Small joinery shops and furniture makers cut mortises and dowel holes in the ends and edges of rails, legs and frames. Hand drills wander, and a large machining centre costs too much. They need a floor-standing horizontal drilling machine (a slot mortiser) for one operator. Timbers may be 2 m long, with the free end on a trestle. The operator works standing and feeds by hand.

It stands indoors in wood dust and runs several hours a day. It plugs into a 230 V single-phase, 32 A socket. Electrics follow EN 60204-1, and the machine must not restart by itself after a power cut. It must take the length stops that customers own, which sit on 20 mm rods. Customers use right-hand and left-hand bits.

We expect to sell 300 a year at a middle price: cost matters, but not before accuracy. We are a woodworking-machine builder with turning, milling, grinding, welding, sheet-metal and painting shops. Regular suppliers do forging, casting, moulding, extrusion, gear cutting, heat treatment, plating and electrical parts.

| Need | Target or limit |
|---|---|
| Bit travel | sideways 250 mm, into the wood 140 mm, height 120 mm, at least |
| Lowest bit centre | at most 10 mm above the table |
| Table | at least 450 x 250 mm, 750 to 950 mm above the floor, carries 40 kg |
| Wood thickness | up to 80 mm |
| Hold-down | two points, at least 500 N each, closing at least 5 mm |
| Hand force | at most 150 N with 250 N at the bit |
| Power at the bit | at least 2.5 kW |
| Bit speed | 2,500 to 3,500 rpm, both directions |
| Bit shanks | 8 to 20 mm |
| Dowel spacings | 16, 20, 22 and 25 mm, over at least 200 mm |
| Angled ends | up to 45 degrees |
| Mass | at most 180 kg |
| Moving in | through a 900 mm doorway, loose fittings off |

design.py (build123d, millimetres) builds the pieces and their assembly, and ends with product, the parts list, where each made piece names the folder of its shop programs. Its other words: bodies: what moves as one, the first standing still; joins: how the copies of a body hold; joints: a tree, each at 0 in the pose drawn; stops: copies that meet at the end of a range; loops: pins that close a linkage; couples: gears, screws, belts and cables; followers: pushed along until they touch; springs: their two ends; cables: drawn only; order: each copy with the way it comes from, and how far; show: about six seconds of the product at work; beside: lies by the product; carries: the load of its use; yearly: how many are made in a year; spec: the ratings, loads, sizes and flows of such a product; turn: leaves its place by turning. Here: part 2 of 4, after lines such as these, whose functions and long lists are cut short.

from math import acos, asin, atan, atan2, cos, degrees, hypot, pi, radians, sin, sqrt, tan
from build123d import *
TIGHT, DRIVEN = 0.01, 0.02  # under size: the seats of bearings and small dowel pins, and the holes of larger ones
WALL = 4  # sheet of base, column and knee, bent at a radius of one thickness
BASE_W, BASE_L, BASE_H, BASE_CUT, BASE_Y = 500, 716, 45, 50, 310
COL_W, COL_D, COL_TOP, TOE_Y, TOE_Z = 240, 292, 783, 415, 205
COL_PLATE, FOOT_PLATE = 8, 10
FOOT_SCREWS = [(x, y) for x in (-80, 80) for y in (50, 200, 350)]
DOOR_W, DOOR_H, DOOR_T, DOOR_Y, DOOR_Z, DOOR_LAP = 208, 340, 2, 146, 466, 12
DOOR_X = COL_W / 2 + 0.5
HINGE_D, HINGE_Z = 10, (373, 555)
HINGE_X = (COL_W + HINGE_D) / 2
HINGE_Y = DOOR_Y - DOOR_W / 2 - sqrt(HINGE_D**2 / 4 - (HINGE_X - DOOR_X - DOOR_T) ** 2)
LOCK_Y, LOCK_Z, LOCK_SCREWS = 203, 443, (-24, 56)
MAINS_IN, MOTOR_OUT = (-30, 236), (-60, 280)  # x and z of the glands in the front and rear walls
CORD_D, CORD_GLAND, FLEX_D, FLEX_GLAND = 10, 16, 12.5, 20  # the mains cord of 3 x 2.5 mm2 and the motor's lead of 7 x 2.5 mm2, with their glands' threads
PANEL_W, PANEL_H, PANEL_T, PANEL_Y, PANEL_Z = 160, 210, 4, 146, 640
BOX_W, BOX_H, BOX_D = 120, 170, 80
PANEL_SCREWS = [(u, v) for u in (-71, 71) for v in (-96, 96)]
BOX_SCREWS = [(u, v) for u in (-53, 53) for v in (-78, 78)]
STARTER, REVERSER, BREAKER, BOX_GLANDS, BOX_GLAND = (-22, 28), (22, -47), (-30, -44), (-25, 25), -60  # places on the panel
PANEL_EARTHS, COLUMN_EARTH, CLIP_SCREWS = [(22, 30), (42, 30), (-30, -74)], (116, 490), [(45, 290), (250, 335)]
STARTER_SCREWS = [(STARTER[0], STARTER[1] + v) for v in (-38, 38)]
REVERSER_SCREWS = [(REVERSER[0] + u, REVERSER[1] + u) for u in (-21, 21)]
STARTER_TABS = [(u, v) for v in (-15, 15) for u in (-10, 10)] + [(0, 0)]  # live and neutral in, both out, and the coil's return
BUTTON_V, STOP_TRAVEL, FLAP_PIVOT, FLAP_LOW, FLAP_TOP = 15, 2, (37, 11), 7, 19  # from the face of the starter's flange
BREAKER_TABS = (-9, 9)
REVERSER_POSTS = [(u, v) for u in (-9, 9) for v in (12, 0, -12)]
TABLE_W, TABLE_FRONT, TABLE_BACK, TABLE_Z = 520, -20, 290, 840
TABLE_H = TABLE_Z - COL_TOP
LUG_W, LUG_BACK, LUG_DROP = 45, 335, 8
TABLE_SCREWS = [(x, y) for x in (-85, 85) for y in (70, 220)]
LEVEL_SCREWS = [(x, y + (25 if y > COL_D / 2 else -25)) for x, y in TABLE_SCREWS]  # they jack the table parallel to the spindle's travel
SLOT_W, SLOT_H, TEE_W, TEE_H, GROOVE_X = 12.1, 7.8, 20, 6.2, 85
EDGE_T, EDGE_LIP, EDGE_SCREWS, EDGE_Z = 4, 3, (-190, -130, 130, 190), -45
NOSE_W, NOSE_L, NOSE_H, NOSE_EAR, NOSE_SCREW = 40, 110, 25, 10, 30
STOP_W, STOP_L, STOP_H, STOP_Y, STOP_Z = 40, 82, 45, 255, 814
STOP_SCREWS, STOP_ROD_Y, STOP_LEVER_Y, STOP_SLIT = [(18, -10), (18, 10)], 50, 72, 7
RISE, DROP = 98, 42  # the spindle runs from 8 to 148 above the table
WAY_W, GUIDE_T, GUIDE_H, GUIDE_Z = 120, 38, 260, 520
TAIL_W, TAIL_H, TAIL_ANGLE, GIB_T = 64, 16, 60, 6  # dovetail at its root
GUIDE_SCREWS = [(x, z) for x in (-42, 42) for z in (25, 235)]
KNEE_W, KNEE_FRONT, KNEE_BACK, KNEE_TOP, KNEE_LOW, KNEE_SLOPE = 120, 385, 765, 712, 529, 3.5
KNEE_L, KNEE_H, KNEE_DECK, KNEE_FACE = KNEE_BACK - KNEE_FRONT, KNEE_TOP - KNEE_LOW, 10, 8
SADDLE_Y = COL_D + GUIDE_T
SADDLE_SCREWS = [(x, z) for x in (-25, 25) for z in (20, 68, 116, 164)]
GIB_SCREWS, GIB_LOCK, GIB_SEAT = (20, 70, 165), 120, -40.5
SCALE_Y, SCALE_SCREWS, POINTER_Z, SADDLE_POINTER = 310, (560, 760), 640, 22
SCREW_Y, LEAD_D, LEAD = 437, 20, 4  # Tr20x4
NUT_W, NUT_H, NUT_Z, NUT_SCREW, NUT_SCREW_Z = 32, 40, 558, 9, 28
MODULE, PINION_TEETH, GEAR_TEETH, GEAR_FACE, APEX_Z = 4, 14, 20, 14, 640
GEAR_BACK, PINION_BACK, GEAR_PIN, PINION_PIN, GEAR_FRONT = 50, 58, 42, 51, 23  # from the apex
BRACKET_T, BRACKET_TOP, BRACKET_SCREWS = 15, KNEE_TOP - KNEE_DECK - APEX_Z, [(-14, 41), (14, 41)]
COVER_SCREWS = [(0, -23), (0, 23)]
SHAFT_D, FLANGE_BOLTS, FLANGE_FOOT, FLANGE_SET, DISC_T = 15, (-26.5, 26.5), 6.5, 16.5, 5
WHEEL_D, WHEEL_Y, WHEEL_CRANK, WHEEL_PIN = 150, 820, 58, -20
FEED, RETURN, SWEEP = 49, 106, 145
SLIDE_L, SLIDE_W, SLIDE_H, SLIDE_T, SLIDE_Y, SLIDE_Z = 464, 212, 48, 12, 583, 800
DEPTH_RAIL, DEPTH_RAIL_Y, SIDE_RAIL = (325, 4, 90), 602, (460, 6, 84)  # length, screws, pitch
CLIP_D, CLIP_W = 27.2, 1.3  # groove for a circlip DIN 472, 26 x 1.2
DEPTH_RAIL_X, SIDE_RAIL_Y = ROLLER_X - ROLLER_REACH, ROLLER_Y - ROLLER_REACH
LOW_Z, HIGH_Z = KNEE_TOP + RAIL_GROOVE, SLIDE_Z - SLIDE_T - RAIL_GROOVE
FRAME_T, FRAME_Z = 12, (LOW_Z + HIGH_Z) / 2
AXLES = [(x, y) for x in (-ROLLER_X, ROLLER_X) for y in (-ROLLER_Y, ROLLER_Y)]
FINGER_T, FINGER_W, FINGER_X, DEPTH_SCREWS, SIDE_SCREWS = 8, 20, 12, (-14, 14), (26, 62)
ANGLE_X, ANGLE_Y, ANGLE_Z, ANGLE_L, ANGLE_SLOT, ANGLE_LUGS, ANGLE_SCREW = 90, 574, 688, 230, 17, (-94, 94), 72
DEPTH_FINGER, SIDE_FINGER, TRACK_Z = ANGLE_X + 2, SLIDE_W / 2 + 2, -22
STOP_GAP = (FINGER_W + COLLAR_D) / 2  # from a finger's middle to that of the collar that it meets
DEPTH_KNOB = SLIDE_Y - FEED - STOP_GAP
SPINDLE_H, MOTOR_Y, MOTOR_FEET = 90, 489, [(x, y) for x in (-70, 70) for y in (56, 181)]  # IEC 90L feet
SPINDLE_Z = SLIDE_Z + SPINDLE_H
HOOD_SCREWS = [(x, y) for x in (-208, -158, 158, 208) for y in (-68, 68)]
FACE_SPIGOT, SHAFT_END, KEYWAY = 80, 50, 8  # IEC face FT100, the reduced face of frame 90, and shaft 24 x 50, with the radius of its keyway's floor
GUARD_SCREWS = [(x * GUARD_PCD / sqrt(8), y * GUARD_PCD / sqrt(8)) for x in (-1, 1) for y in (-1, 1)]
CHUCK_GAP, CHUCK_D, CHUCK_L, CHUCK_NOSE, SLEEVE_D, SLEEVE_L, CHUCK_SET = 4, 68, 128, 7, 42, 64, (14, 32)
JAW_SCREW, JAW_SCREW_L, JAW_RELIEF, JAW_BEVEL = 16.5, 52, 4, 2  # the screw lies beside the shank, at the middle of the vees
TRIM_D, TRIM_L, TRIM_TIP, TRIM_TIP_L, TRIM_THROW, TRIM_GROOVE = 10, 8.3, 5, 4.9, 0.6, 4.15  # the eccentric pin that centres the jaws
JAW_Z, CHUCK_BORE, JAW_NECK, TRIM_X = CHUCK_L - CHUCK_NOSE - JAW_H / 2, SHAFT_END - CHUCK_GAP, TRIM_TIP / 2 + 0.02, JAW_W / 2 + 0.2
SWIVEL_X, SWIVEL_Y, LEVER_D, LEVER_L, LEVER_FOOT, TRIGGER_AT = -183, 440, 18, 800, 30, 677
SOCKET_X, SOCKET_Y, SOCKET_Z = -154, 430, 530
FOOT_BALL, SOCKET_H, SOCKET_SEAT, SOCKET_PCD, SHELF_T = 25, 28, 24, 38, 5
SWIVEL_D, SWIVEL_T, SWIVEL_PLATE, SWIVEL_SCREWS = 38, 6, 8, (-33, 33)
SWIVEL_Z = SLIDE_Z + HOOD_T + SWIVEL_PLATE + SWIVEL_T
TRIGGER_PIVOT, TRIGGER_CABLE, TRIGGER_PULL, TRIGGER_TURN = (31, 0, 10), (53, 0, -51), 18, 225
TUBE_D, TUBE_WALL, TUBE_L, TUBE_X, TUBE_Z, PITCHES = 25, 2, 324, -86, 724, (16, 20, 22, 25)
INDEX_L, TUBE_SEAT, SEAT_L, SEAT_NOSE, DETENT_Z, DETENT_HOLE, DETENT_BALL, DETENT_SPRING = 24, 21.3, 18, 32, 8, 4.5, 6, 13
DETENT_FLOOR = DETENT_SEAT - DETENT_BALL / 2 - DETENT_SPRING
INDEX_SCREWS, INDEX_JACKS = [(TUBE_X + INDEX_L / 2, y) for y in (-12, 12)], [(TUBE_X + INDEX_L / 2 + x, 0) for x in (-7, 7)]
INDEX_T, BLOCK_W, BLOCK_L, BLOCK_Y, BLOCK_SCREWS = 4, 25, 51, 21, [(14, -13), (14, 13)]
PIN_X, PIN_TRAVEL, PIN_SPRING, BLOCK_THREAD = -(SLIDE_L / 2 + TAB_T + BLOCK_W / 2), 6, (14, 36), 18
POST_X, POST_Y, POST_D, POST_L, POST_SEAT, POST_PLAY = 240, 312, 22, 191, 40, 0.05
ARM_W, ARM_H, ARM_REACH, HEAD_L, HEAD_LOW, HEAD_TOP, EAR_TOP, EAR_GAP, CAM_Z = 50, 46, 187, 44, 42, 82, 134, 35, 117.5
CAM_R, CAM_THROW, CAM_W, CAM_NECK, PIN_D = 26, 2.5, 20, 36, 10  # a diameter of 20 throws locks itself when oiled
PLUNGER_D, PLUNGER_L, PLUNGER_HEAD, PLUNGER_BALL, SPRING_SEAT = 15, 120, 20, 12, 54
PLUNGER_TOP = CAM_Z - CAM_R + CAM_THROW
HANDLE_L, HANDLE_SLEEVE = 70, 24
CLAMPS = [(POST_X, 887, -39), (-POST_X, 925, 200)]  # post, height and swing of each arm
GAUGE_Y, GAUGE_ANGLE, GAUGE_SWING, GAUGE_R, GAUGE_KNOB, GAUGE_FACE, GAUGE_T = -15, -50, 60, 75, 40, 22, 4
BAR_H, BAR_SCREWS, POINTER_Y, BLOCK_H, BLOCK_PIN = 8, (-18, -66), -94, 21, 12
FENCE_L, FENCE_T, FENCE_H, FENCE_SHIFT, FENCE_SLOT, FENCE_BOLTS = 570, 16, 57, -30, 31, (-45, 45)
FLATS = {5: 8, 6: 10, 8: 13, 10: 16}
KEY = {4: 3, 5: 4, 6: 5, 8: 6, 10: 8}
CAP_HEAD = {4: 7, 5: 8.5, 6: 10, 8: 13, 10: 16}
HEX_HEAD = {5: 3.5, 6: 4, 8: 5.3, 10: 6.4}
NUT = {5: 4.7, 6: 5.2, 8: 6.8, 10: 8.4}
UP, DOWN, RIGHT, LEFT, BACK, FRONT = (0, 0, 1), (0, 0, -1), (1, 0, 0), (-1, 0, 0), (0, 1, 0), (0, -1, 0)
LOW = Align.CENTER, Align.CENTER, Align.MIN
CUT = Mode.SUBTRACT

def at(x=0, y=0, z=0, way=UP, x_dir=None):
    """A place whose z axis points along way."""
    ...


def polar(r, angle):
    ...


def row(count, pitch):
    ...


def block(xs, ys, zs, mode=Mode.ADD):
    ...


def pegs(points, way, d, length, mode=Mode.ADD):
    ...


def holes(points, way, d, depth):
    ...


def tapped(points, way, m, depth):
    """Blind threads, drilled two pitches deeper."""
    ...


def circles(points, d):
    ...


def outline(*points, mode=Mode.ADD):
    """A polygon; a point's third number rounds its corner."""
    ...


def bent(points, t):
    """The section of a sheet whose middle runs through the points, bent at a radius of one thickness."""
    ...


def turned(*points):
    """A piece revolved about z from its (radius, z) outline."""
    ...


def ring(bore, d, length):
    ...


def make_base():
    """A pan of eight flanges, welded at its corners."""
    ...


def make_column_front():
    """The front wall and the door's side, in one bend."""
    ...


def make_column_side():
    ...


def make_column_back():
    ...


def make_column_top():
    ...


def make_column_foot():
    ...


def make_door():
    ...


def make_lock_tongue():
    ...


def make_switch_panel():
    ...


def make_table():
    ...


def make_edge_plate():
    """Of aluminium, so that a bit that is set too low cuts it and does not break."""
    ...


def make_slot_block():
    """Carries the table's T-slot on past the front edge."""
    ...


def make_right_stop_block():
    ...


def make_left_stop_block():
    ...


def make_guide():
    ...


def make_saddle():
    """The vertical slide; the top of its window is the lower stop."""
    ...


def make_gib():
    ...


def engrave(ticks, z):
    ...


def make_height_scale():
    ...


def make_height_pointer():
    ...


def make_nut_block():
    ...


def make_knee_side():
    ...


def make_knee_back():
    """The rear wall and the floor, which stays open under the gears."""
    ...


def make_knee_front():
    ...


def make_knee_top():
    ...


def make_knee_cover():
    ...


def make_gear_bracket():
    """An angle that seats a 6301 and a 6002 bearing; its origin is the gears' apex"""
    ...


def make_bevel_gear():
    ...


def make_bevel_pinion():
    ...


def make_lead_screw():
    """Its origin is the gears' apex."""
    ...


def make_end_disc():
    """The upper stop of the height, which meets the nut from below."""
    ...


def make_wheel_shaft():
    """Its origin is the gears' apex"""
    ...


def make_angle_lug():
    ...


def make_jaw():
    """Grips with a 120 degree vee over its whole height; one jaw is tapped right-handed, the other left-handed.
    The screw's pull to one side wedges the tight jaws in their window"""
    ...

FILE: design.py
def make_chuck_pin():
    """Its eccentric tip shifts the jaws' screw: it is turned until a test bar runs true, and locked by a set screw in its groove"""
    r, land = TRIM_D / 2 - 0.01, (TRIM_L - TRIM_GROOVE) / 2
    with BuildPart() as pin:
        add(turned((0, 0), (r, 0), (r, land), (4.5, land), (4.5, TRIM_L - land), (r, TRIM_L - land), (r, TRIM_L), (0, TRIM_L)))
        with Locations((0, TRIM_THROW, -TRIM_TIP_L)):
            Cylinder(TRIM_TIP / 2, TRIM_TIP_L, align=LOW)
        block((-TRIM_D, TRIM_D), (-0.75, 0.75), (TRIM_L - 1.2, TRIM_L), CUT)
    return pin.part


# ---- Lever and indexer

def make_lever():
    """Its origin is the centre of the ball on its foot."""
    with BuildPart() as lever:
        pegs([(0, 0, LEVER_FOOT)], UP, LEVER_D, LEVER_L - LEVER_FOOT - 3)
        tapped([(0, 0, LEVER_FOOT)], UP, 10, 19)
    return lever.part


def make_lever_foot():
    """M8 for the ball, M10 into the lever"""
    r, top = LEVER_D / 2, LEVER_FOOT
    return turned((0, -2), (3, -2), (4, -1), (4, 8), (3.1, 8), (3.1, 10), (5, 10), (5, 20), (r, 24), (r, top), (3.9, top), (3.9, top + 3), (5, top + 3), (5, top + 15), (4, top + 16), (0, top + 16))


def socket_screws():
    return [polar(SOCKET_PCD / 2, a) for a in (60, 180, 300)]


def make_shelf():
    """Carries the lever's socket on the knee's side"""
    reach = SOCKET_X + KNEE_W / 2
    with BuildPart() as shelf:
        with BuildSketch(Plane.XZ):
            bent([(-SHELF_T / 2, 120), (-SHELF_T / 2, -SHELF_T / 2), (reach - 32, -SHELF_T / 2)], SHELF_T)
        extrude(amount=40, both=True)
        holes([(reach + x, y, 0) for x, y in socket_screws()], DOWN, 5, SHELF_T)
    return shelf.part


def make_gusset():
    with BuildPart() as gusset:
        with BuildSketch():
            outline((8, 0), (58, 0), (58, 6), (6, 100), (0, 100), (0, 8))
        extrude(amount=SHELF_T / 2, both=True)
    return gusset.part


def make_socket():
    r = FOOT_BALL / 2 + 0.05
    tip = SOCKET_SEAT - FOOT_BALL / 2 / cos(radians(30))
    with BuildPart() as socket:
        add(turned((4, 0), (25, 0), (25, SOCKET_H), (r, SOCKET_H), (r, tip + r * tan(radians(30))), (4, tip + 4 * tan(radians(30)))))
        holes([(x, y, 0) for x, y in socket_screws()], UP, 5.5, SOCKET_H)
    return socket.part


def make_socket_ring():
    with BuildPart() as keeper:
        with BuildSketch():
            Circle(25)
            circles([(0, 0)], 23.9)
            circles(socket_screws(), 5.5)
        extrude(amount=2)
    return keeper.part


def make_swivel_plate():
    back = SLIDE_Y + HOOD_SCREWS[0][1] - SWIVEL_Y
    with BuildPart() as plate:
        with BuildSketch():
            outline((-44, -36, 14), (44, -36, 14), (44, back + 14, 4), (-44, back + 14, 4))
            circles([(0, 0)], 48)
            circles([(x, 0) for x in SWIVEL_SCREWS], 6)
            circles([(x - SWIVEL_X, back) for x, y in HOOD_SCREWS[:4:2]], 6.6)
        extrude(amount=SWIVEL_PLATE)
    return plate.part


def make_swivel_shell():
    """Half of the swivel's housing, split on the ball's equator at z = 0."""
    with BuildPart() as shell:
        with BuildSketch():
            outline((SWIVEL_SCREWS[0] - 16, 0, 10), (0, -37, 27), (SWIVEL_SCREWS[1] + 16, 0, 10), (0, 37, 27))
            circles([(x, 0) for x in SWIVEL_SCREWS], 6.6)
        extrude(amount=SWIVEL_T)
        Sphere(SWIVEL_D / 2 + 0.05, mode=CUT)
    return shell.part


def make_swivel_ball():
    with BuildPart() as ball:
        Sphere(SWIVEL_D / 2)
        Box(SWIVEL_D, SWIVEL_D, 30, mode=Mode.INTERSECT)
        Hole(LEVER_D / 2 + 0.125)
    return ball.part


def index_blank():
    r, side = TUBE_SEAT / 2 - 0.03, FRAME_Z - FRAME_T / 2 - TUBE_Z
    with BuildPart(mode=Mode.PRIVATE) as blank:
        block((-side, side), (-side, side), (-INDEX_L, 0))
        add(turned((0, 0), (r, 0), (r, SEAT_L - 1), (r - 1, SEAT_L), (7.5, SEAT_L), (7.5, SEAT_NOSE), (0, SEAT_NOSE)))
    return blank.part


def make_index_block():
    """Hangs under the roller frame. The tube turns on its spigot, which holds the detent; its origin is on the shoulder, y points down"""
    with BuildPart() as seat:
        add(index_blank())
        tapped([(0, 0, SEAT_NOSE)], DOWN, 8, 14)
        holes([(DETENT_FLOOR, 0, DETENT_Z)], RIGHT, DETENT_BALL + 0.1, TUBE_SEAT)
        tapped([(y, TUBE_Z + FRAME_T / 2 - FRAME_Z, TUBE_X - x) for x, y in INDEX_SCREWS], BACK, 8, 15)
    return seat.part


def make_detent_spring():
    return ring(4.4, 5.8, DETENT_SPRING)


def make_index_tube():
    """One row of holes for each pitch, and ahead of it a hole for the detent's ball"""
    with BuildPart() as tube:
        add(ring(TUBE_D - 2 * TUBE_WALL, TUBE_D, TUBE_L))
        holes([(0, 0, 0)], UP, TUBE_SEAT, SEAT_L + 0.5)
        for pitch, way in zip(PITCHES, (RIGHT, BACK, LEFT, FRONT)):
            holes([(0, 0, TUBE_X - PIN_X + z) for z in row(SWEEP // pitch * 2 + 1, pitch)], way, 6, TUBE_D)
            holes([(0, 0, DETENT_Z)], way, DETENT_HOLE, TUBE_D)
    return tube.part


def make_tube_cap():
    r = TUBE_D / 2 - TUBE_WALL - 0.15
    return turned((4.2, -INDEX_T), (TUBE_D / 2, -INDEX_T), (TUBE_D / 2, 0), (r, 0), (r, 8), (r - 1, 9), (4.2, 9))


def make_pin_block():
    """z runs along the pin, from the face toward the tube"""
    with BuildPart() as housing:
        Box(BLOCK_W, 40, BLOCK_L, align=LOW)
        holes([(0, 0, BLOCK_L)], DOWN, 8, BLOCK_L)
        holes([(0, 0, BLOCK_L)], DOWN, 10.3, BLOCK_L - 10)
        holes([(0, 0, BLOCK_L)], DOWN, 12, BLOCK_THREAD)
        tapped([(BLOCK_W / 2, v, u) for u, v in BLOCK_SCREWS], LEFT, 6, 14)
    return housing.part


def make_index_pin():
    """The cable's core is soldered into its tail"""
    tip, seat = TUBE_D / 2 - BLOCK_Y - 4, PIN_SPRING[0]
    tail = PIN_SPRING[1] - PIN_TRAVEL
    with BuildPart() as pin:
        add(turned((0, tip), (2.2, tip), (2.95, tip + 1.5), (2.95, tip + 5), (3.98, tip + 5), (3.98, 10), (5, 10), (5, seat), (2.75, seat), (2.75, tail), (0, tail)))
        holes([(0, 0, tail)], DOWN, 2, 8)
    return pin.part


def make_cable_stop():
    """Seats the index spring and the cable's sheath, and stops the pin"""
    reach = BLOCK_L - PIN_SPRING[1]
    with BuildPart() as stop:
        add(turned((1.25, -reach), (5, -reach), (6, 1 - reach), (6, -3), (4.8, -3), (4.8, 0), (1.25, 0)))
        hexagon(14, 0, 10)
        holes([(0, 0, 10)], DOWN, 4.5, 8)
        Hole(1.25)
    return stop.part


def make_index_spring():
    return ring(6, 8, PIN_SPRING[1] - PIN_SPRING[0])


# ---- Clamps

def make_post():
    """Goes at its full diameter into the table's lug, and stands on the hole's floor."""
    r, foot = (POST_D - POST_PLAY) / 2, LUG_DROP - TABLE_H
    return turned((0, foot - 16), (4, foot - 16), (5, foot - 15), (5, -POST_SEAT), (r - 1, -POST_SEAT), (r, 1 - POST_SEAT), (r, POST_L - 1), (r - 1, POST_L), (0, POST_L))


def arm_casting():
    """Parted on its middle plane."""
    near, far = ARM_REACH - HEAD_L / 2, ARM_REACH + HEAD_L / 2
    with BuildPart(mode=Mode.PRIVATE) as arm:
        with BuildSketch(Plane.XZ):
            outline((-26, 0, 3), (38, 0, 10), (near, HEAD_LOW, 10), (far, HEAD_LOW, 3), (far, EAR_TOP, 9), (near, EAR_TOP, 9), (near, HEAD_TOP, 6), (45, ARM_H, 10), (-26, ARM_H, 3))
        extrude(amount=ARM_W / 2, both=True, taper=1.2)
        with BuildSketch(Plane.XZ):
            with Locations((0, ARM_H / 2)):
                Circle(16)
        extrude(amount=ARM_W / 2 + 1.5, both=True, taper=3)
    return arm.part


def make_clamp_arm():
    with BuildPart() as arm:
        add(arm_casting())
        block((ARM_REACH - HEAD_L, ARM_REACH + HEAD_L), (-EAR_GAP / 2, EAR_GAP / 2), (HEAD_TOP, EAR_TOP), CUT)
        holes([(0, 0, ARM_H)], DOWN, POST_D, ARM_H)
        holes([(0, -ARM_W, ARM_H / 2)], BACK, 10, 2 * ARM_W)
        holes([(ARM_REACH, 0, HEAD_TOP)], DOWN, PLUNGER_D, HEAD_TOP)
        holes([(ARM_REACH, 0, HEAD_TOP)], DOWN, PLUNGER_HEAD, HEAD_TOP - SPRING_SEAT)
        holes([(ARM_REACH, -ARM_W / 2, CAM_Z)], BACK, PIN_D - DRIVEN, ARM_W)
    return arm.part


def make_cam():
    with BuildPart() as cam:
        with BuildSketch() as profile:
            with Locations((0, CAM_THROW)):
                Circle(CAM_R)
            outline((0, -7), (CAM_NECK, -7), (CAM_NECK, 7), (0, CAM_R + CAM_THROW - 1))
            fillet(profile.vertices().filter_by(lambda v: 0 < v.X < CAM_R - 1), 8)
            circles([(0, 0)], PIN_D + 0.1)
        extrude(amount=CAM_W / 2, both=True)
        tapped([(CAM_NECK, 0, 0)], LEFT, 8, 16)
    return cam.part


def make_cam_spacer():
    return ring(PIN_D + 0.2, 18, (EAR_GAP - CAM_W) / 2 - 0.1)


def make_handle_sleeve():
    return ring(8.2, 12, HANDLE_SLEEVE)


def make_plunger():
    """Its origin is the centre of the ball that carries the pad."""
    r, head = PLUNGER_D / 2 - 0.05, PLUNGER_HEAD / 2 - 0.1
    with BuildPart() as plunger:
        add(turned((0, 0), (4, 0), (4, 10), (r - 0.5, 10), (r, 10.5), (r, PLUNGER_L - PLUNGER_HEAD), (head, PLUNGER_L - PLUNGER_HEAD), (head, PLUNGER_L - 0.5), (head - 0.5, PLUNGER_L), (0, PLUNGER_L)))
        Sphere(PLUNGER_BALL / 2)
    return plunger.part

def make_pad():
    """Snaps onto the plunger's ball."""
    with BuildPart() as pad:
        add(turned((0, -12), (23.5, -12, 1), (23.5, -6, 2), (10.5, -4, 1), (10.5, 9, 1), (7, 9), (7, 5.5), (PLUNGER_BALL / 2 - 0.5, 3.5), (0, 3.5)))
        with Locations((0, 0, 0.28)):
            Sphere(PLUNGER_BALL / 2 + 0.3, mode=CUT)
        with BuildSketch(Plane.XY.offset(-8)):
            Circle(9.5)
            Circle(8, mode=CUT)
            Rectangle(17, 1.2)
            Rectangle(1.2, 17)
        extrude(amount=17, mode=CUT)  # four springy fingers
    return pad.part


def make_clamp_spring():
    return ring(16.6, 19, PLUNGER_TOP - PLUNGER_HEAD - SPRING_SEAT)

# ---- Mitre gauge: origins on the table's top, at the pivot

def make_gauge_bar():
    with BuildPart() as bar:
        block((-SLOT_W / 2 + 0.05, SLOT_W / 2 - 0.05), (POINTER_Y - 14, 14), (-BAR_H, 0))
        holes([(0, 0, 0)], DOWN, 6 - TIGHT, BAR_H)
        holes([(0, -GAUGE_KNOB, 0)], DOWN, 8, BAR_H)
        holes([(0, y, 0) for y in (*BAR_SCREWS, POINTER_Y)], DOWN, 5, BAR_H)
    return bar.part


def make_slot_nut():
    with BuildPart() as nut:
        with BuildSketch():
            RectangleRounded(TEE_W - 1, 26, 2)
            circles([(0, 0)], 5.5)
        extrude(amount=2)
    return nut.part


def protractor_ticks():
    """Every 2.5 degrees, and longer every 15."""
    return [(polar(GAUGE_R - 2, a - 90), polar(GAUGE_R - (8 if a % 15 else 13), a - 90)) for a in row(int(2 * GAUGE_SWING / 2.5) + 1, 2.5)]


def make_protractor():
    with BuildPart() as body:
        with BuildSketch(Plane.YZ):
            bent([(0, GAUGE_T / 2), (GAUGE_FACE - GAUGE_T / 2, GAUGE_T / 2), (GAUGE_FACE - GAUGE_T / 2, 46)], GAUGE_T)
        extrude(amount=GAUGE_R, both=True)
        with BuildSketch():
            Circle(GAUGE_R)
            split(bisect_by=Plane.XZ)
        extrude(amount=GAUGE_T)
        with BuildSketch():
            SlotArc(CenterArc((0, 0), GAUGE_KNOB, -90 - GAUGE_SWING, 2 * GAUGE_SWING), 8.4)
            Circle(3.1)
        extrude(amount=GAUGE_T, mode=CUT)
        with BuildSketch(Plane.XZ):
            for side in -1, 1:
                outline((side * GAUGE_R, 26), (side * GAUGE_R, 46), (side * (GAUGE_R - 18), 46))
        extrude(amount=-GAUGE_FACE, mode=CUT)
        holes([(x, GAUGE_FACE, FENCE_SLOT) for x in FENCE_BOLTS], FRONT, 6.6, GAUGE_T)
        engrave(protractor_ticks(), GAUGE_T)
    return body.part


def make_pointer_block():
    with BuildPart() as post:
        block((-8, 8), (-15, 15), (0, BLOCK_H))
        holes([(0, 0, 0)], UP, 5.5, BLOCK_H)
        holes([(0, -15, BLOCK_PIN)], BACK, 8 - DRIVEN, 8)
    return post.part


def make_gauge_pointer():
    with BuildPart() as pointer:
        with BuildSketch(Plane.YZ):
            bent([(-8, 0.5), (17, 0.5), (30, -14)], 1)
        extrude(amount=6, both=True)
        with BuildSketch():
            outline((-6, -8, 2), (6, -8, 2), (6, 18), (1.5, 31), (-1.5, 31), (-6, 18))
            circles([(0, 0)], 5.5)
        extrude(amount=BLOCK_H, both=True, mode=Mode.INTERSECT)
    return pointer.part


def fence_section():
    """An extrusion with a hollow foot and T-slots for M6 heads behind and on top."""
    with BuildSketch(mode=Mode.PRIVATE) as section:
        with Locations((FENCE_T / 2, FENCE_H / 2)):
            RectangleRounded(FENCE_T, FENCE_H, 0.8)
        with Locations((FENCE_T / 2, 12)):
            Rectangle(FENCE_T - 4, 20, mode=CUT)
        for centre, size in ((1, FENCE_SLOT), (3, 6.6)), ((4.5, FENCE_SLOT), (5, 10.5)), ((11.5, FENCE_SLOT + 5), (5, 21)), ((FENCE_T / 2, FENCE_H - 4.5), (10.5, 5)), ((FENCE_T / 2, FENCE_H - 1), (6.6, 3)):
            with Locations(centre):
                Rectangle(*size, mode=CUT)
        with Locations((4.5, FENCE_SLOT + 11.5)):
            Rectangle(5, 8, mode=CUT)
    return section.sketch


def make_fence():
    with BuildPart() as fence:
        with BuildSketch(Plane.YZ):
            add(fence_section())
        extrude(amount=FENCE_L / 2, both=True)
    return fence.part


def make_fence_cap():
    with BuildPart() as cap:
        with BuildSketch():
            with Locations((0, FENCE_H / 2)):
                RectangleRounded(FENCE_T, FENCE_H, 1.5)
        extrude(amount=3)
        with BuildSketch():
            with Locations((0, 12)):
                Rectangle(FENCE_T - 4.4, 19.6)
                Rectangle(FENCE_T - 7.4, 16.6, mode=CUT)
        extrude(amount=-14)
    return cap.part


# ---- Bought parts

def hexagon(flats, low, high, mode=Mode.ADD):
    with BuildSketch(Plane.XY.offset(low), mode=Mode.PRIVATE) as face:
        RegularPolygon(flats / 2, 6, major_radius=False)
    extrude(face.sketch, amount=high - low, mode=mode)


def shank(d, length):
    return (0, -length), (d / 2 - 0.6, -length), (d / 2, 0.6 - length), (d / 2, 0)


def make_cap_screw(d, length):
    r = CAP_HEAD[d] / 2
    with BuildPart() as screw:
        add(turned(*shank(d, length), (r, 0), (r, d - 0.5), (r - 0.5, d), (0, d)))
        hexagon(KEY[d], 0.45 * d, d, CUT)
    return screw.part


def make_pan_screw(d, length):
    r, h = {4: (4, 3.1), 5: (4.75, 3.7)}[d]
    with BuildPart() as screw:
        add(turned(*shank(d, length), (r, 0), (r, h, 0.55 * h), (0, h)))
        with Locations((0, 0, h)):
            Box(d, 0.9, h, mode=CUT)
            Box(0.9, d, h, mode=CUT)
    return screw.part


def make_set_screw(d, length):
    with BuildPart() as screw:
        add(turned(*shank(d, length), (0, 0)))
        hexagon(d / 2, -d / 2, 0, CUT)
    return screw.part


def make_bolt(d, length):
    with BuildPart() as bolt:
        add(turned(*shank(d, length), (0, 0)))
        hexagon(FLATS[d], 0, HEX_HEAD[d])
    return bolt.part


def make_carriage_bolt():
    with BuildPart() as bolt:
        add(turned(*shank(6, 25), (8, 0), (8, 1), (4, 3.5, 6), (0, 3.5)))
        block((-3, 3), (-3, 3), (-4, 0))
    return bolt.part


def make_circlip():
    with BuildPart() as clip:
        with BuildSketch():
            Circle(CLIP_D / 2)
            circles([(0, -0.5)], CLIP_D - 4.6)
            with Locations((0, -10.5)):
                Rectangle(12, 3)
                Rectangle(5.3, 8, mode=CUT)
        extrude(amount=1.2)
    return clip.part


def make_key():
    with BuildPart() as key:
        with BuildSketch():
            SlotOverall(40, 8)
        extrude(amount=7)
        chamfer(key.faces().filter_by(Axis.Z).edges(), 0.3)
    return key.part


def make_detent_ball():
    with BuildPart() as ball:
        Sphere(DETENT_BALL / 2)
    return ball.part


def make_nut(d, collar=0):
    with BuildPart() as nut:
        hexagon(FLATS[d], 0, NUT[d])
        Cylinder(FLATS[d] / 2 - 1, NUT[d] + collar, align=LOW)
        Hole(d / 2)
    return nut.part


def make_square_nut():
    with BuildPart() as nut:
        Box(10, 10, 5, align=LOW)
        Hole(3)
    return nut.part


def make_thin_nut(d, flats, height):
    with BuildPart() as nut:
        hexagon(flats, 0, height)
        Hole(d / 2)
    return nut.part


def make_knurled_nut():
    return turned((3, 0), (6, 0), (6, 7.8), (12, 7.8), (12, 13.8), (3, 13.8))


def make_rod(d, length):
    return turned(*shank(d, length), (0, 0))


def make_dowel(d, length):
    return turned((0, 0), (0.4 * d, 0), (d / 2, 0.1 * d), (d / 2, length - 0.1 * d), (0.4 * d, length), (0, length))


def make_spring_pin(d, length):
    with BuildPart() as pin:
        add(ring(0.6 * d, d, length))
        block((0, d), (-0.2, 0.2), (0, length), CUT)
    return pin.part


def make_outer_ring(inner, d, width):
    """With its recessed shields."""
    r, lip = inner / 2 + 0.15, 0.41 * d
    return turned((r, 0.3), (lip, 0.3), (lip, 0), (d / 2, 0), (d / 2, width), (lip, width), (lip, width - 0.3), (r, width - 0.3))


def make_flange_housing():
    with BuildPart() as housing:
        with BuildSketch():
            SlotOverall(67, 16)
            Circle(21)
            circles([(x, 0) for x in FLANGE_BOLTS], 7)
        extrude(amount=FLANGE_FOOT)
        Cylinder(19, 13, align=LOW)
        Hole(11.15)
    return housing.part


def make_flange_ring():
    with BuildPart() as inner:
        add(ring(SHAFT_D, 22, 20))
        holes([(0, 0, FLANGE_SET)], BACK, 4, 12)
    return inner.part


def make_star_knob(d, height, hub, thread, stud):
    """A negative stud is a tapped bush."""
    with BuildPart() as knob:
        with BuildSketch(Plane.XY.offset(height / 2)) as star:
            Circle(d / 2)
            with PolarLocations(0.58 * d, 7):
                Circle(0.13 * d, mode=CUT)
            fillet(star.vertices(), 0.06 * d)
        extrude(amount=height / 2)
        with Locations((0, 0, height - 0.9 * d)):
            Sphere(0.9 * d, mode=Mode.INTERSECT)
        Cylinder(hub / 2, height / 2, align=LOW)
        if stud > 0:
            add(make_rod(thread, stud))
        else:
            holes([(0, 0, 0)], UP, thread, -stud)
    return knob.part


def make_handle():
    with BuildPart() as handle:
        add(turned((0, 0), (8.5, 0), (13.5, 26, 30), (13, HANDLE_L, 5), (0, HANDLE_L)))
        with Locations((0, 0, 20)), PolarLocations(15.2, 8):
            Cylinder(3, HANDLE_L, align=LOW, mode=CUT)  # flutes
        holes([(0, 0, 0)], UP, 8, 22)
    return handle.part


def make_crank_spindle():
    with BuildPart() as spindle:
        add(turned(*shank(8, 14), (7, 0), (7, 4), (5, 4), (5, 70), (7, 70), (7, 76), (0, 76)))
        hexagon(5, 72, 76, CUT)
    return spindle.part


def make_crank_handle():
    return turned((5.1, 4.2), (9, 4.2), (11.5, 50, 60), (11.5, 79, 4), (7.2, 79), (7.2, 69.8), (5.1, 69.8))


def make_clamping_lever(length, hub, height, thread, stud):
    """A negative stud is a tapped bore."""
    with BuildPart() as lever:
        for x, z, h in (0, 0.7, 0.25), (0.3, 0.9, 0.21), (0.65, 1.25, 0.2), (1, 1.35, 0.18):
            with BuildSketch(Plane((x * length, 0, z * height), x_dir=BACK, z_dir=RIGHT)):
                Ellipse(0.32 * hub, h * hub)
        loft()
        add(turned((0, 0), (0.36 * hub, 0), (0.36 * hub, 0.2 * height), (hub / 2, 0.2 * height), (0.44 * hub, height, 1.5), (0, height)))
        if stud > 0:
            add(make_rod(thread, stud))
        else:
            holes([(0, 0, 0)], UP, thread, -stud)
    return lever.part


def make_hinge_lower():
    return turned((0, -25), (HINGE_D / 2, -25, 3), (HINGE_D / 2, 0), (3, 0), (3, 17), (2, 18), (0, 18))


def make_hinge_upper():
    return turned((3.1, 0), (HINGE_D / 2, 0), (HINGE_D / 2, 25, 3), (0, 25), (0, 19), (3.1, 19))


def make_lock_body():
    with BuildPart() as lock:
        with BuildSketch():
            with Locations((0, 17)):
                RectangleRounded(28, 102, 2)
        extrude(amount=7)
        chamfer(lock.edges().group_by(Axis.Z)[-1], 1)
        for low, high in (-28, 46), (49, 63):  # handle and push button
            block((-10, 10), (low, high), (7, 8.5))
        pegs([(0, 0, 0)], DOWN, 18, 6.4)
        holes([(0, v, 0) for v in LOCK_SCREWS], UP, 4, 6.5)
        holes([(0, 0, 9)], DOWN, 12.2, 20)
    return lock.part


def make_lock_barrel():
    """With its key."""
    with BuildPart() as barrel:
        add(turned((0, -6.5), (6, -6.5), (6, 8.6), (8, 8.6), (8, 11), (0, 11)))
        block((-4, 4), (-4, 4), (-9.4, -6.5))
        holes([(0, 0, -9.4)], UP, 4, 10)
        with BuildSketch(Plane.YZ):
            outline((-4, 11), (4, 11), (11, 19, 5), (11, 35, 7), (-11, 35, 7), (-11, 19, 5))
            circles([(0, 30)], 4)
        extrude(amount=1, both=True)
    return barrel.part


def make_gland(m, cord):
    with BuildPart() as gland:
        add(turned((0, -10), (m / 2, -10), (m / 2, 10), (m / 2 + 1, 10), (m / 2 + 1, 23, 4), (0, 23)))
        for low, high in (0, 5.5), (9, 17):
            hexagon(round(1.2 * m), low, high)
        Hole(cord / 2)
    return gland.part


def make_cord_clip(cord):
    with BuildPart() as clip:
        with BuildSketch(Plane.XZ):
            with Locations((14, cord / 2 + 2)):
                Circle(cord / 2 + 2)
            outline((-5, 0), (14, 0), (14, 1.6), (-5, 1.6))
            circles([(14, cord / 2 + 2)], cord)
        extrude(amount=4.5, both=True)
        holes([(0, 0, 0)], UP, 4.3, 2)
    return clip.part


def make_switch_box():
    """Shuts in the terminals"""
    with BuildPart() as box:
        with BuildSketch():
            RectangleRounded(BOX_W, BOX_H, 5)
        extrude(amount=BOX_D)
        offset(amount=-3, openings=box.faces().sort_by(Axis.Z)[0])
        pegs([(u, v, 0) for u, v in BOX_SCREWS], UP, 11, BOX_D - 3)
        holes([(u, v, 0) for u, v in BOX_SCREWS], UP, 4, 12)
        for u, m in zip(BOX_GLANDS, (CORD_GLAND, FLEX_GLAND)):
            holes([(u, BOX_GLAND, BOX_D)], DOWN, m + 0.2, 3)
    return box.part


def make_starter():
    """The flange lies on z = 0 and the contacts behind it, at +z"""
    with BuildPart() as switch:
        with BuildSketch():
            RectangleRounded(54, 90, 4)
            circles([(0, v - STARTER[1]) for u, v in STARTER_SCREWS], 4.5)
        extrude(amount=-4)
        with BuildSketch():
            RectangleRounded(44, 56, 2)
        extrude(amount=45)
        for u, v in STARTER_TABS:
            block((u - 3.15, u + 3.15), (v - 0.4, v + 0.4), (45, 53))
        with BuildSketch():
            with Locations((0, BUTTON_V)):
                RectangleRounded(30.4, 24.4, 3.2)
        extrude(amount=-4, mode=CUT)
        v, height = FLAP_PIVOT
        for side in -1, 1:  # the flap's hinge
            block((side * 20.2, side * 26), (v - 4, v + 4), (-4, -8 - height))
            pegs([(side * 14, v, -4 - height)], (side, 0, 0), 3, 12)
    return switch.part


def make_button(height):
    with BuildPart() as button:
        with BuildSketch():
            RectangleRounded(30, 24, 3)
        extrude(amount=height)
        chamfer(button.edges().group_by(Axis.Z)[-1], 1.5)
    return button.part


def make_stop_flap():
    """Covers both buttons; struck, its nose presses the stop button alone."""
    v, height = FLAP_PIVOT
    with BuildPart() as flap:
        with BuildSketch(Plane.XY.offset(FLAP_LOW)):
            RectangleRounded(40, 64, 4)
        extrude(amount=FLAP_TOP - FLAP_LOW)
        offset(amount=-2, openings=flap.faces().sort_by(Axis.Z)[0])
        for side in -1, 1:
            block((side * 14, side * 20), (29, v + 4), (height - 4, height + 4))
        holes([(-20, v, height)], RIGHT, 3.2, 40)
        pegs([(0, BUTTON_V, FLAP_TOP - 1)], DOWN, 6, 6)
    return flap.part


def make_mushroom():
    return turned((0, 0), (9, 0), (9, 5), (20, 5), (20, 13, 5), (0, 15))


def make_reverser():
    with BuildPart() as switch:
        with BuildSketch():
            RectangleRounded(56, 56, 4)
            circles([(u - REVERSER[0], v - REVERSER[1]) for u, v in REVERSER_SCREWS], 4.5)
        extrude(amount=-4)
        Cylinder(22, 48, align=LOW)
        pegs([(u, v, 48) for u, v in REVERSER_POSTS], UP, 6, 4)
        pegs([(0, 0, -4)], DOWN, 28, 8)
        block((-4, 4), (-16, 22), (-26, -12))
    return switch.part


def make_breaker():
    """Its neck and button point to -z"""
    with BuildPart() as breaker:
        Box(15, 29, 34, align=LOW)
        pegs([(0, 0, 0)], DOWN, 12, 9)
        pegs([(0, 0, 0)], DOWN, 7, 15)
        for v in BREAKER_TABS:
            block((-3.15, 3.15), (v - 0.4, v + 0.4), (34, 42))
    return breaker.part


def make_ring_terminal():
    with BuildPart() as tag:
        Cylinder(4.25, 0.8, align=LOW)
        block((0, 8), (-2, 2), (0, 0.8))
        Hole(2.15)
        pegs([(7.3, 0, 2.45)], RIGHT, 4.9, 10.5)
    return tag.part


def make_plug():
    with BuildPart() as plug:
        add(turned((0, 0), (16, 0, 3), (18, 28), (30, 60, 10), (32, 104), (28.5, 104), (28.5, 150), (25, 150), (25, 104), (0, 104)))
        pegs([(*polar(12.5, a), 104) for a in (30, 150)], UP, 6, 45)
        pegs([(0, -12.5, 104)], UP, 8, 45)
    return plug.part


def make_motor():
    """Foot and face mounted; z runs along the shaft from the face, y up"""
    with BuildPart() as motor:
        with BuildSketch(Plane.XY.offset(-20)):
            with PolarLocations(76, 15, -15, 210, endpoint=True):
                Rectangle(16, 3)
        extrude(amount=-190)
        add(turned((12.6, 3), (FACE_SPIGOT / 2, 3), (FACE_SPIGOT / 2, 0), (60, 0), (72, -12), (72, -214), (87, -214), (87, -294, 18), (0, -294), (0, -40), (12.6, -40)))
        for side in -1, 1:
            block((side * 38, side * 86), (-SPINDLE_H, 12 - SPINDLE_H), (-40, -197))
            block((side * 38, side * 52), (12 - SPINDLE_H, -40), (-40, -197))
        block((-42, 42), (60, 114), (-35, -125))  # terminal box
        pegs([(-20, 100, -125)], DOWN, FLEX_GLAND + 4, 20)  # its gland
        pegs([(18, 101, -125)], DOWN, 40, 85)  # capacitor
        holes([(x, -SPINDLE_H, -y) for x, y in MOTOR_FEET], BACK, 10, 12)
        holes([(x, y, 0) for x, y in GUARD_SCREWS], DOWN, 6, 14)
    return motor.part


def make_motor_shaft():
    with BuildPart() as shaft:
        add(turned((0, -39.9), (12.5, -39.9), (12.5, 0), (11.99, 0), (11.99, SHAFT_END - 1), (11, SHAFT_END), (0, SHAFT_END)))
        with BuildSketch(Plane.YZ.offset(KEYWAY)):
            with Locations((0, SHAFT_END / 2)):
                SlotOverall(40.2, 8.02, rotation=90)
        extrude(amount=5, mode=CUT)
    return shaft.part


def make_foot_ball():
    with BuildPart() as ball:
        Sphere(FOOT_BALL / 2)
        block((-20, 20), (-20, 20), (10, 20), CUT)
        holes([(0, 0, 10)], DOWN, 8, 14.5)
    return ball.part


def make_grip():
    r = LEVER_D / 2 - 0.25
    with BuildPart() as grip:
        with BuildSketch(Plane.XZ):
            with BuildLine():
                Spline((11, -116), (14, -66), (11.5, -16), (13, -5))
                Polyline((13, -5), (13, -1.5), (11.5, 0), (0, 0), (0, -3), (r, -3), (r, -116), (11, -116))
            make_face()
        revolve(axis=Axis.Z)
    return grip.part


def make_trigger_bracket():
    with BuildPart() as bracket:
        with BuildSketch(Plane.XZ):
            outline((8, -6), (30, -6), (36, -27, 2), (45, -27), (48, -36, 2), (58, -36, 2), (65, -6, 3), (58, 4), (40, 8), (37, 17, 5), (26, 17, 5), (24, 6), (8, 6))
        extrude(amount=7, both=True)
        block((22, 70), (-4.2, 4.2), (-8, 20), CUT)
        Cylinder(12, 12)
        Hole(LEVER_D / 2)
        pegs([(TRIGGER_PIVOT[0], -7, TRIGGER_PIVOT[2])], BACK, 5, 14)
        pegs([TRIGGER_CABLE], UP, 7, 16)  # cable adjuster
        pegs([(41, 0, -26)], DOWN, 4, 13)  # reach screw
    return bracket.part


def make_trigger():
    with BuildPart() as blade:
        with BuildSketch(Plane.XZ):
            outline((26, 15, 4), (26, 4, 4), (50, -8), (64, -8), (62, 16, 30), (65, 42, 60), (93, 104), (88, 107), (57, 44, 60), (56, 8, 8), (40, 10))
            circles([TRIGGER_PIVOT[::2]], 5.2)
        extrude(amount=4, both=True)
        with Locations((91.5, 0, 108)):
            Sphere(6)
    return blade.part


# ---- Places

DOOR = at(DOOR_X, DOOR_Y, DOOR_Z, RIGHT)
LOCK = at(DOOR_X + DOOR_T, LOCK_Y, LOCK_Z, RIGHT)
PANEL = at(-COL_W / 2 - PANEL_T, PANEL_Y, PANEL_Z, RIGHT)
GLANDS = [(at(MAINS_IN[0], 0, MAINS_IN[1], FRONT), WALL), (at(MOTOR_OUT[0], COL_D, MOTOR_OUT[1], BACK), WALL),
          *[(PANEL * at(u, BOX_GLAND, PANEL_T + BOX_D), 3) for u in BOX_GLANDS]]
BUTTONS = PANEL * at(*STARTER, -4, DOWN, LEFT)
PLUG = at(-340, 320, 32, BACK)
EARTHS = [*[PANEL * at(u, v, PANEL_T, UP, BACK) for u, v in PANEL_EARTHS[:2]], PANEL * at(*PANEL_EARTHS[2], 0, DOWN, FRONT),
          at(-COL_W / 2, *COLUMN_EARTH, LEFT, UP)]  # mains, motor, and both ends of the column's strap, on bare metal
CLIPS = [at(WALL - COL_W / 2, y, z, RIGHT, way) for (y, z), way in zip(CLIP_SCREWS, (BACK, FRONT))]
TABLE = at(z=TABLE_Z)
STOPS = [at(side * (TABLE_W + STOP_W) / 2, STOP_Y, STOP_Z) for side in (1, -1)]
GUIDE = at(0, SADDLE_Y, GUIDE_Z)
SADDLE = at(0, SADDLE_Y, KNEE_LOW)
KNEE = at(0, KNEE_FRONT, KNEE_LOW)
DECK = at(0, SCREW_Y, KNEE_TOP)
APEX = at(0, SCREW_Y, APEX_Z)
SHAFT = at(0, SCREW_Y, APEX_Z, BACK)
WHEEL = at(0, WHEEL_Y, APEX_Z, BACK)
DEPTH_RAILS = [at(side * DEPTH_RAIL_X, DEPTH_RAIL_Y, KNEE_TOP, UP, (0, -side, 0)) for side in (1, -1)]

SIDE_RAILS = [at(0, SLIDE_Y + side * SIDE_RAIL_Y, SLIDE_Z - SLIDE_T, DOWN, (-side, 0, 0)) for side in (1, -1)]
FRAME = at(0, SLIDE_Y, FRAME_Z)
ROLLERS = [at(x, SLIDE_Y + y, z, way) for z, way in ((LOW_Z, DOWN), (HIGH_Z, UP)) for x, y in AXLES]
SLIDE = at(0, SLIDE_Y, SLIDE_Z)

KNOBS = [at(ANGLE_X, DEPTH_KNOB, ANGLE_Z + ANGLE_SLOT, RIGHT), *[SLIDE * at(FINGER_X + side * (SWEEP + STOP_GAP), SLIDE_W / 2, TRACK_Z, BACK) for side in (1, -1)]]
MOTOR = at(0, MOTOR_Y, SPINDLE_Z, FRONT)
CHUCK = MOTOR * at(z=CHUCK_GAP)
JAWS = CHUCK * at(JAW_SCREW, 0, JAW_Z)
SHELF = at(-KNEE_W / 2, SOCKET_Y, SOCKET_Z - SOCKET_SEAT)
SOCKET = at(SOCKET_X, SOCKET_Y, SOCKET_Z - SOCKET_SEAT)
SWIVEL = at(SWIVEL_X, SWIVEL_Y, SWIVEL_Z)
LEAN = Vector(SWIVEL_X - SOCKET_X, SWIVEL_Y - SOCKET_Y, SWIVEL_Z - SOCKET_Z)
LEVER = at(SOCKET_X, SOCKET_Y, SOCKET_Z, tuple(LEAN), LEAN.cross(Vector(FRONT)))
TRIGGER = LEVER * at(z=TRIGGER_AT) * Rot(0, 0, TRIGGER_TURN)
TUBE = at(TUBE_X, SLIDE_Y, TUBE_Z, LEFT)
DETENT = TUBE * at(DETENT_FLOOR, 0, DETENT_Z, RIGHT)
PIN = at(PIN_X, SLIDE_Y + BLOCK_Y, TUBE_Z, BACK)
POSTS = [at(x, POST_Y, TABLE_Z - LUG_DROP) for x, z, swing in CLAMPS]
ARMS = [at(x, POST_Y, z) * Rot(0, 0, swing) for x, z, swing in CLAMPS]
CAMS = [arm * at(ARM_REACH, 0, CAM_Z, FRONT) for arm in ARMS]
BAR = at(0, GAUGE_Y, TABLE_Z + 0.1)
GAUGE = BAR * Rot(0, 0, GAUGE_ANGLE)
FENCE = GAUGE * at(FENCE_SHIFT, GAUGE_FACE)
SLEEVES = [cam * at(CAM_NECK, way=RIGHT) for cam in CAMS] + [BAR * at(0, -GAUGE_KNOB, GAUGE_T + 2)]
CRANK = WHEEL * at(0, WHEEL_CRANK, 11)

if __name__ == "__main__":
    m6x12, m6x16, m6x20, m6x25, m8x20 = (make_cap_screw(*size) for size in ((6, 12), (6, 16), (6, 20), (6, 25), (8, 20)))
    m4x6, m4x8, m6_nut, m8_nut, m10_nut = make_pan_screw(4, 6), make_pan_screw(4, 8), make_nut(6), make_nut(8), make_nut(10)
    m8_washer, m10_washer = ring(8.4, 16, 1.6), ring(10.5, 20, 2)
    jaw, pin4x28 = make_jaw(), make_spring_pin(4, 28)

    def each(piece, places):
        return [place * piece for place in places]

    assembly = Compound(children=[
        at(0, BASE_Y) * make_base(),  # Base-1
        at() * make_column_front(),  # Column front-1
        at(-COL_W / 2, way=RIGHT) * make_column_side(),  # Column side-1
        at() * make_column_back(),  # Column back-1
        at(z=COL_TOP - COL_PLATE) * make_column_top(),  # Column top-1
        at(z=BASE_H) * make_column_foot(),  # Column foot-1
        *each(m10_washer, [at(x, y, BASE_H - WALL, DOWN) for x, y in FOOT_SCREWS]),  # Foot washer
        *each(make_cap_screw(10, 16), [at(x, y, BASE_H - WALL - 2, DOWN) for x, y in FOOT_SCREWS]),  # Foot screw
        *each(make_hinge_lower(), [at(HINGE_X, HINGE_Y, z) for z in HINGE_Z]),  # Hinge pin
        *each(make_hinge_upper(), [at(HINGE_X, HINGE_Y, z) for z in HINGE_Z]),  # Hinge barrel
        DOOR * make_door(),  # Door-1
        LOCK * make_lock_body(),  # Lock-1
        LOCK * make_lock_barrel(),  # Lock barrel-1
        LOCK * at(z=-9.5) * make_lock_tongue(),  # Lock tongue-1
        *each(m4x8, [LOCK * at(0, v, -DOOR_T, DOWN) for v in LOCK_SCREWS]),  # Lock screw
        LOCK * at(z=-9.5, way=DOWN) * ring(4.3, 12, 1),  # Tongue washer-1
        LOCK * at(z=-10.5, way=DOWN) * m4x8,  # Tongue screw-1
        PANEL * make_switch_panel(),  # Switch panel-1
        PANEL * at(z=PANEL_T) * make_switch_box(),  # Switch box-1
        PANEL * at(*STARTER) * make_starter(),  # Starter-1
        BUTTONS * at(0, -BUTTON_V) * make_button(9),  # Start button-1
        BUTTONS * at(0, BUTTON_V, -1.5) * make_button(13.5),  # Stop button-1
        BUTTONS * make_stop_flap(),  # Stop flap-1
        BUTTONS * at(0, -8, FLAP_TOP) * make_mushroom(),  # Stop mushroom-1
        PANEL * at(*REVERSER) * make_reverser(),  # Reversing switch-1
        *each(m4x8, [PANEL * at(u, v, -4, DOWN) for u, v in STARTER_SCREWS + REVERSER_SCREWS]),  # Switch screw
        PANEL * at(*BREAKER, PANEL_T) * make_breaker(),  # Circuit breaker-1
        PANEL * at(*BREAKER, 0, DOWN) * make_thin_nut(12, 14, 3),  # Breaker nut-1
        *each(make_ring_terminal(), EARTHS),  # Earth tag
        *each(ring(4.1, 7.6, 0.9), [place * at(z=0.8) for place in EARTHS]),  # Earth washer
        *each(m4x6, [place * at(z=1.7) for place in EARTHS]),  # Earth screw
        CLIPS[0] * make_cord_clip(CORD_D),  # Cord clip-1
        CLIPS[1] * make_cord_clip(FLEX_D),  # Motor clip-1
        *each(m4x6, [place * at(z=1.6) for place in CLIPS]),  # Clip screw
        *each(make_pan_screw(4, 12), [PANEL * at(u, v, 0, DOWN) for u, v in BOX_SCREWS]),  # Box screw
        *each(m4x8, [PANEL * at(u, v, 0, DOWN) for u, v in PANEL_SCREWS]),  # Panel screw
        *each(make_gland(CORD_GLAND, CORD_D), [place for place, wall in GLANDS[::2]]),  # Gland
        *each(make_thin_nut(CORD_GLAND, 22, 5), [place * at(z=-wall, way=DOWN) for place, wall in GLANDS[::2]]),  # Gland nut
        *each(make_gland(FLEX_GLAND, FLEX_D), [place for place, wall in GLANDS[1::2]]),  # Motor gland
        *each(make_thin_nut(FLEX_GLAND, 26, 6), [place * at(z=-wall, way=DOWN) for place, wall in GLANDS[1::2]]),  # Motor gland nut
        PLUG * make_plug(),  # Plug-1

        TABLE * make_table(),  # Table-1
        *each(m8_washer, [at(x, y, COL_TOP - COL_PLATE, DOWN) for x, y in TABLE_SCREWS]),  # Table washer
        *each(m8x20, [at(x, y, COL_TOP - COL_PLATE - 1.6, DOWN) for x, y in TABLE_SCREWS]),  # Table screw
        *each(make_set_screw(8, 16), [at(x, y, COL_TOP - 16, DOWN) for x, y in LEVEL_SCREWS]),  # Level screw
        TABLE * at(0, TABLE_BACK + EDGE_T, 0, FRONT) * make_edge_plate(),  # Edge plate-1
        *each(m6x16, [TABLE * at(x, TABLE_BACK + EDGE_T, EDGE_Z, BACK) for x in EDGE_SCREWS]),  # Edge screw
        TABLE * at(0, TABLE_FRONT) * make_slot_block(),  # Slot block-1
        *each(m6x20, [TABLE * at(side * NOSE_SCREW, TABLE_FRONT - NOSE_EAR, -NOSE_H / 2, FRONT) for side in (1, -1)]),  # Slot block screw
        STOPS[0] * make_right_stop_block(),  # Right stop block-1
        STOPS[1] * make_left_stop_block(),  # Left stop block-1
        *each(make_cap_screw(8, 40), [stop * at(side * (STOP_W / 2 - 10), y, z, (side, 0, 0)) for stop, side in zip(STOPS, (1, -1)) for y, z in STOP_SCREWS]),  # Stop block screw
        *each(make_clamping_lever(45, 14, 20, 6, 25), [stop * at(0, STOP_LEVER_Y, STOP_H / 2) * Rot(0, 0, turn) for stop, turn in zip(STOPS, (45, 225))]),  # Stop lever

        GUIDE * make_guide(),  # Guide-1
        *each(m8_washer, [GUIDE * at(x, -GUIDE_T - WALL, z, FRONT) for x, z in GUIDE_SCREWS]),  # Guide washer
        *each(m8x20, [GUIDE * at(x, -GUIDE_T - WALL - 1.6, z, FRONT) for x, z in GUIDE_SCREWS]),  # Guide screw
        at(WAY_W / 2, SCALE_Y, POINTER_Z, RIGHT) * make_height_scale(),  # Height scale-1
        *each(m4x8, [at(WAY_W / 2 + 1, SCALE_Y, z, RIGHT) for z in SCALE_SCREWS]),  # Scale screw
        at(0, SCREW_Y, NUT_Z) * make_nut_block(),  # Lead nut-1
        *each(make_cap_screw(8, 55), [at(x, COL_D + 14, NUT_Z + NUT_SCREW_Z, FRONT) for x in (-NUT_SCREW, NUT_SCREW)]),  # Lead nut screw
        SADDLE * make_saddle(),  # Saddle-1
        SADDLE * make_gib(),  # Gib-1
        *each(make_set_screw(8, 30), [SADDLE * at(GIB_SEAT - 30, TAIL_H / 2, z, LEFT) for z in GIB_SCREWS]),  # Gib screw
        *each(m8_nut, [SADDLE * at(-WAY_W / 2, TAIL_H / 2, z, LEFT) for z in GIB_SCREWS]),  # Gib nut
        SADDLE * at(GIB_SEAT - 25, TAIL_H / 2, GIB_LOCK, LEFT, DOWN) * make_clamping_lever(63, 18.5, 26, 8, 25),  # Gib lever-1
        *each(make_cap_screw(6, 30), [SADDLE * at(x, TAIL_H + 17, z, FRONT) for x, z in SADDLE_SCREWS]),  # Saddle screw
        at(WAY_W / 2, SADDLE_Y + SADDLE_POINTER, POINTER_Z, RIGHT) * make_height_pointer(),  # Height pointer-1
        at(WAY_W / 2 + 1, SADDLE_Y + SADDLE_POINTER, POINTER_Z, RIGHT) * m4x8,  # Height pointer screw-1
        *each(make_knee_side(), [KNEE * at(x, way=RIGHT) for x in (KNEE_W / 2 - WALL, -KNEE_W / 2)]),  # Knee side
        KNEE * make_knee_back(),  # Knee back-1
        KNEE * at(0, KNEE_FACE, 0, FRONT) * make_knee_front(),  # Knee front-1
        DECK * at(z=-KNEE_DECK) * make_knee_top(),  # Knee top-1
        *each(make_angle_lug(), [at(KNEE_W / 2, ANGLE_Y + y, ANGLE_Z) for y in ANGLE_LUGS]),  # Angle lug
        DECK * make_knee_cover(),  # Knee cover-1
        *each(m4x8, [DECK * at(x, y, 2) for x, y in COVER_SCREWS]),  # Cover screw
        APEX * make_gear_bracket(),  # Gear bracket-1
        *each(m8x20, [DECK * at(x, y) for x, y in BRACKET_SCREWS]),  # Bracket screw
        APEX * at(z=GEAR_BACK) * make_outer_ring(20, 37, 12),  # Screw bearing outer-1
        APEX * at(z=GEAR_BACK) * ring(12, 20, 12),  # Screw bearing inner-1
        APEX * make_lead_screw(),  # Lead screw-1
        APEX * Rot(0, 0, 90) * make_bevel_gear(),  # Bevel gear-1
        APEX * at(0, -14, GEAR_PIN, BACK) * pin4x28,  # Gear pin-1
        APEX * at(z=BRACKET_TOP) * m10_nut,  # Lead screw nut-1
        at(0, SCREW_Y, NUT_Z - RISE, DOWN) * make_end_disc(),  # End disc-1
        at(0, SCREW_Y, NUT_Z - RISE - DISC_T, DOWN) * make_bolt(8, 20),  # End bolt-1
        SHAFT * at(z=PINION_BACK) * make_outer_ring(20.4, 32, 9),  # Shaft bearing outer-1
        SHAFT * at(z=PINION_BACK) * ring(SHAFT_D, 20.4, 9),  # Shaft bearing inner-1
        SHAFT * make_wheel_shaft(),  # Wheel shaft-1
        SHAFT * make_bevel_pinion(),  # Bevel pinion-1
        SHAFT * at(0, -14, PINION_PIN, BACK) * pin4x28,  # Pinion pin-1
        at(0, KNEE_BACK, APEX_Z, BACK) * make_flange_housing(),  # Flange bearing-1
        at(0, KNEE_BACK, APEX_Z, BACK) * make_flange_ring(),  # Flange bearing inner-1
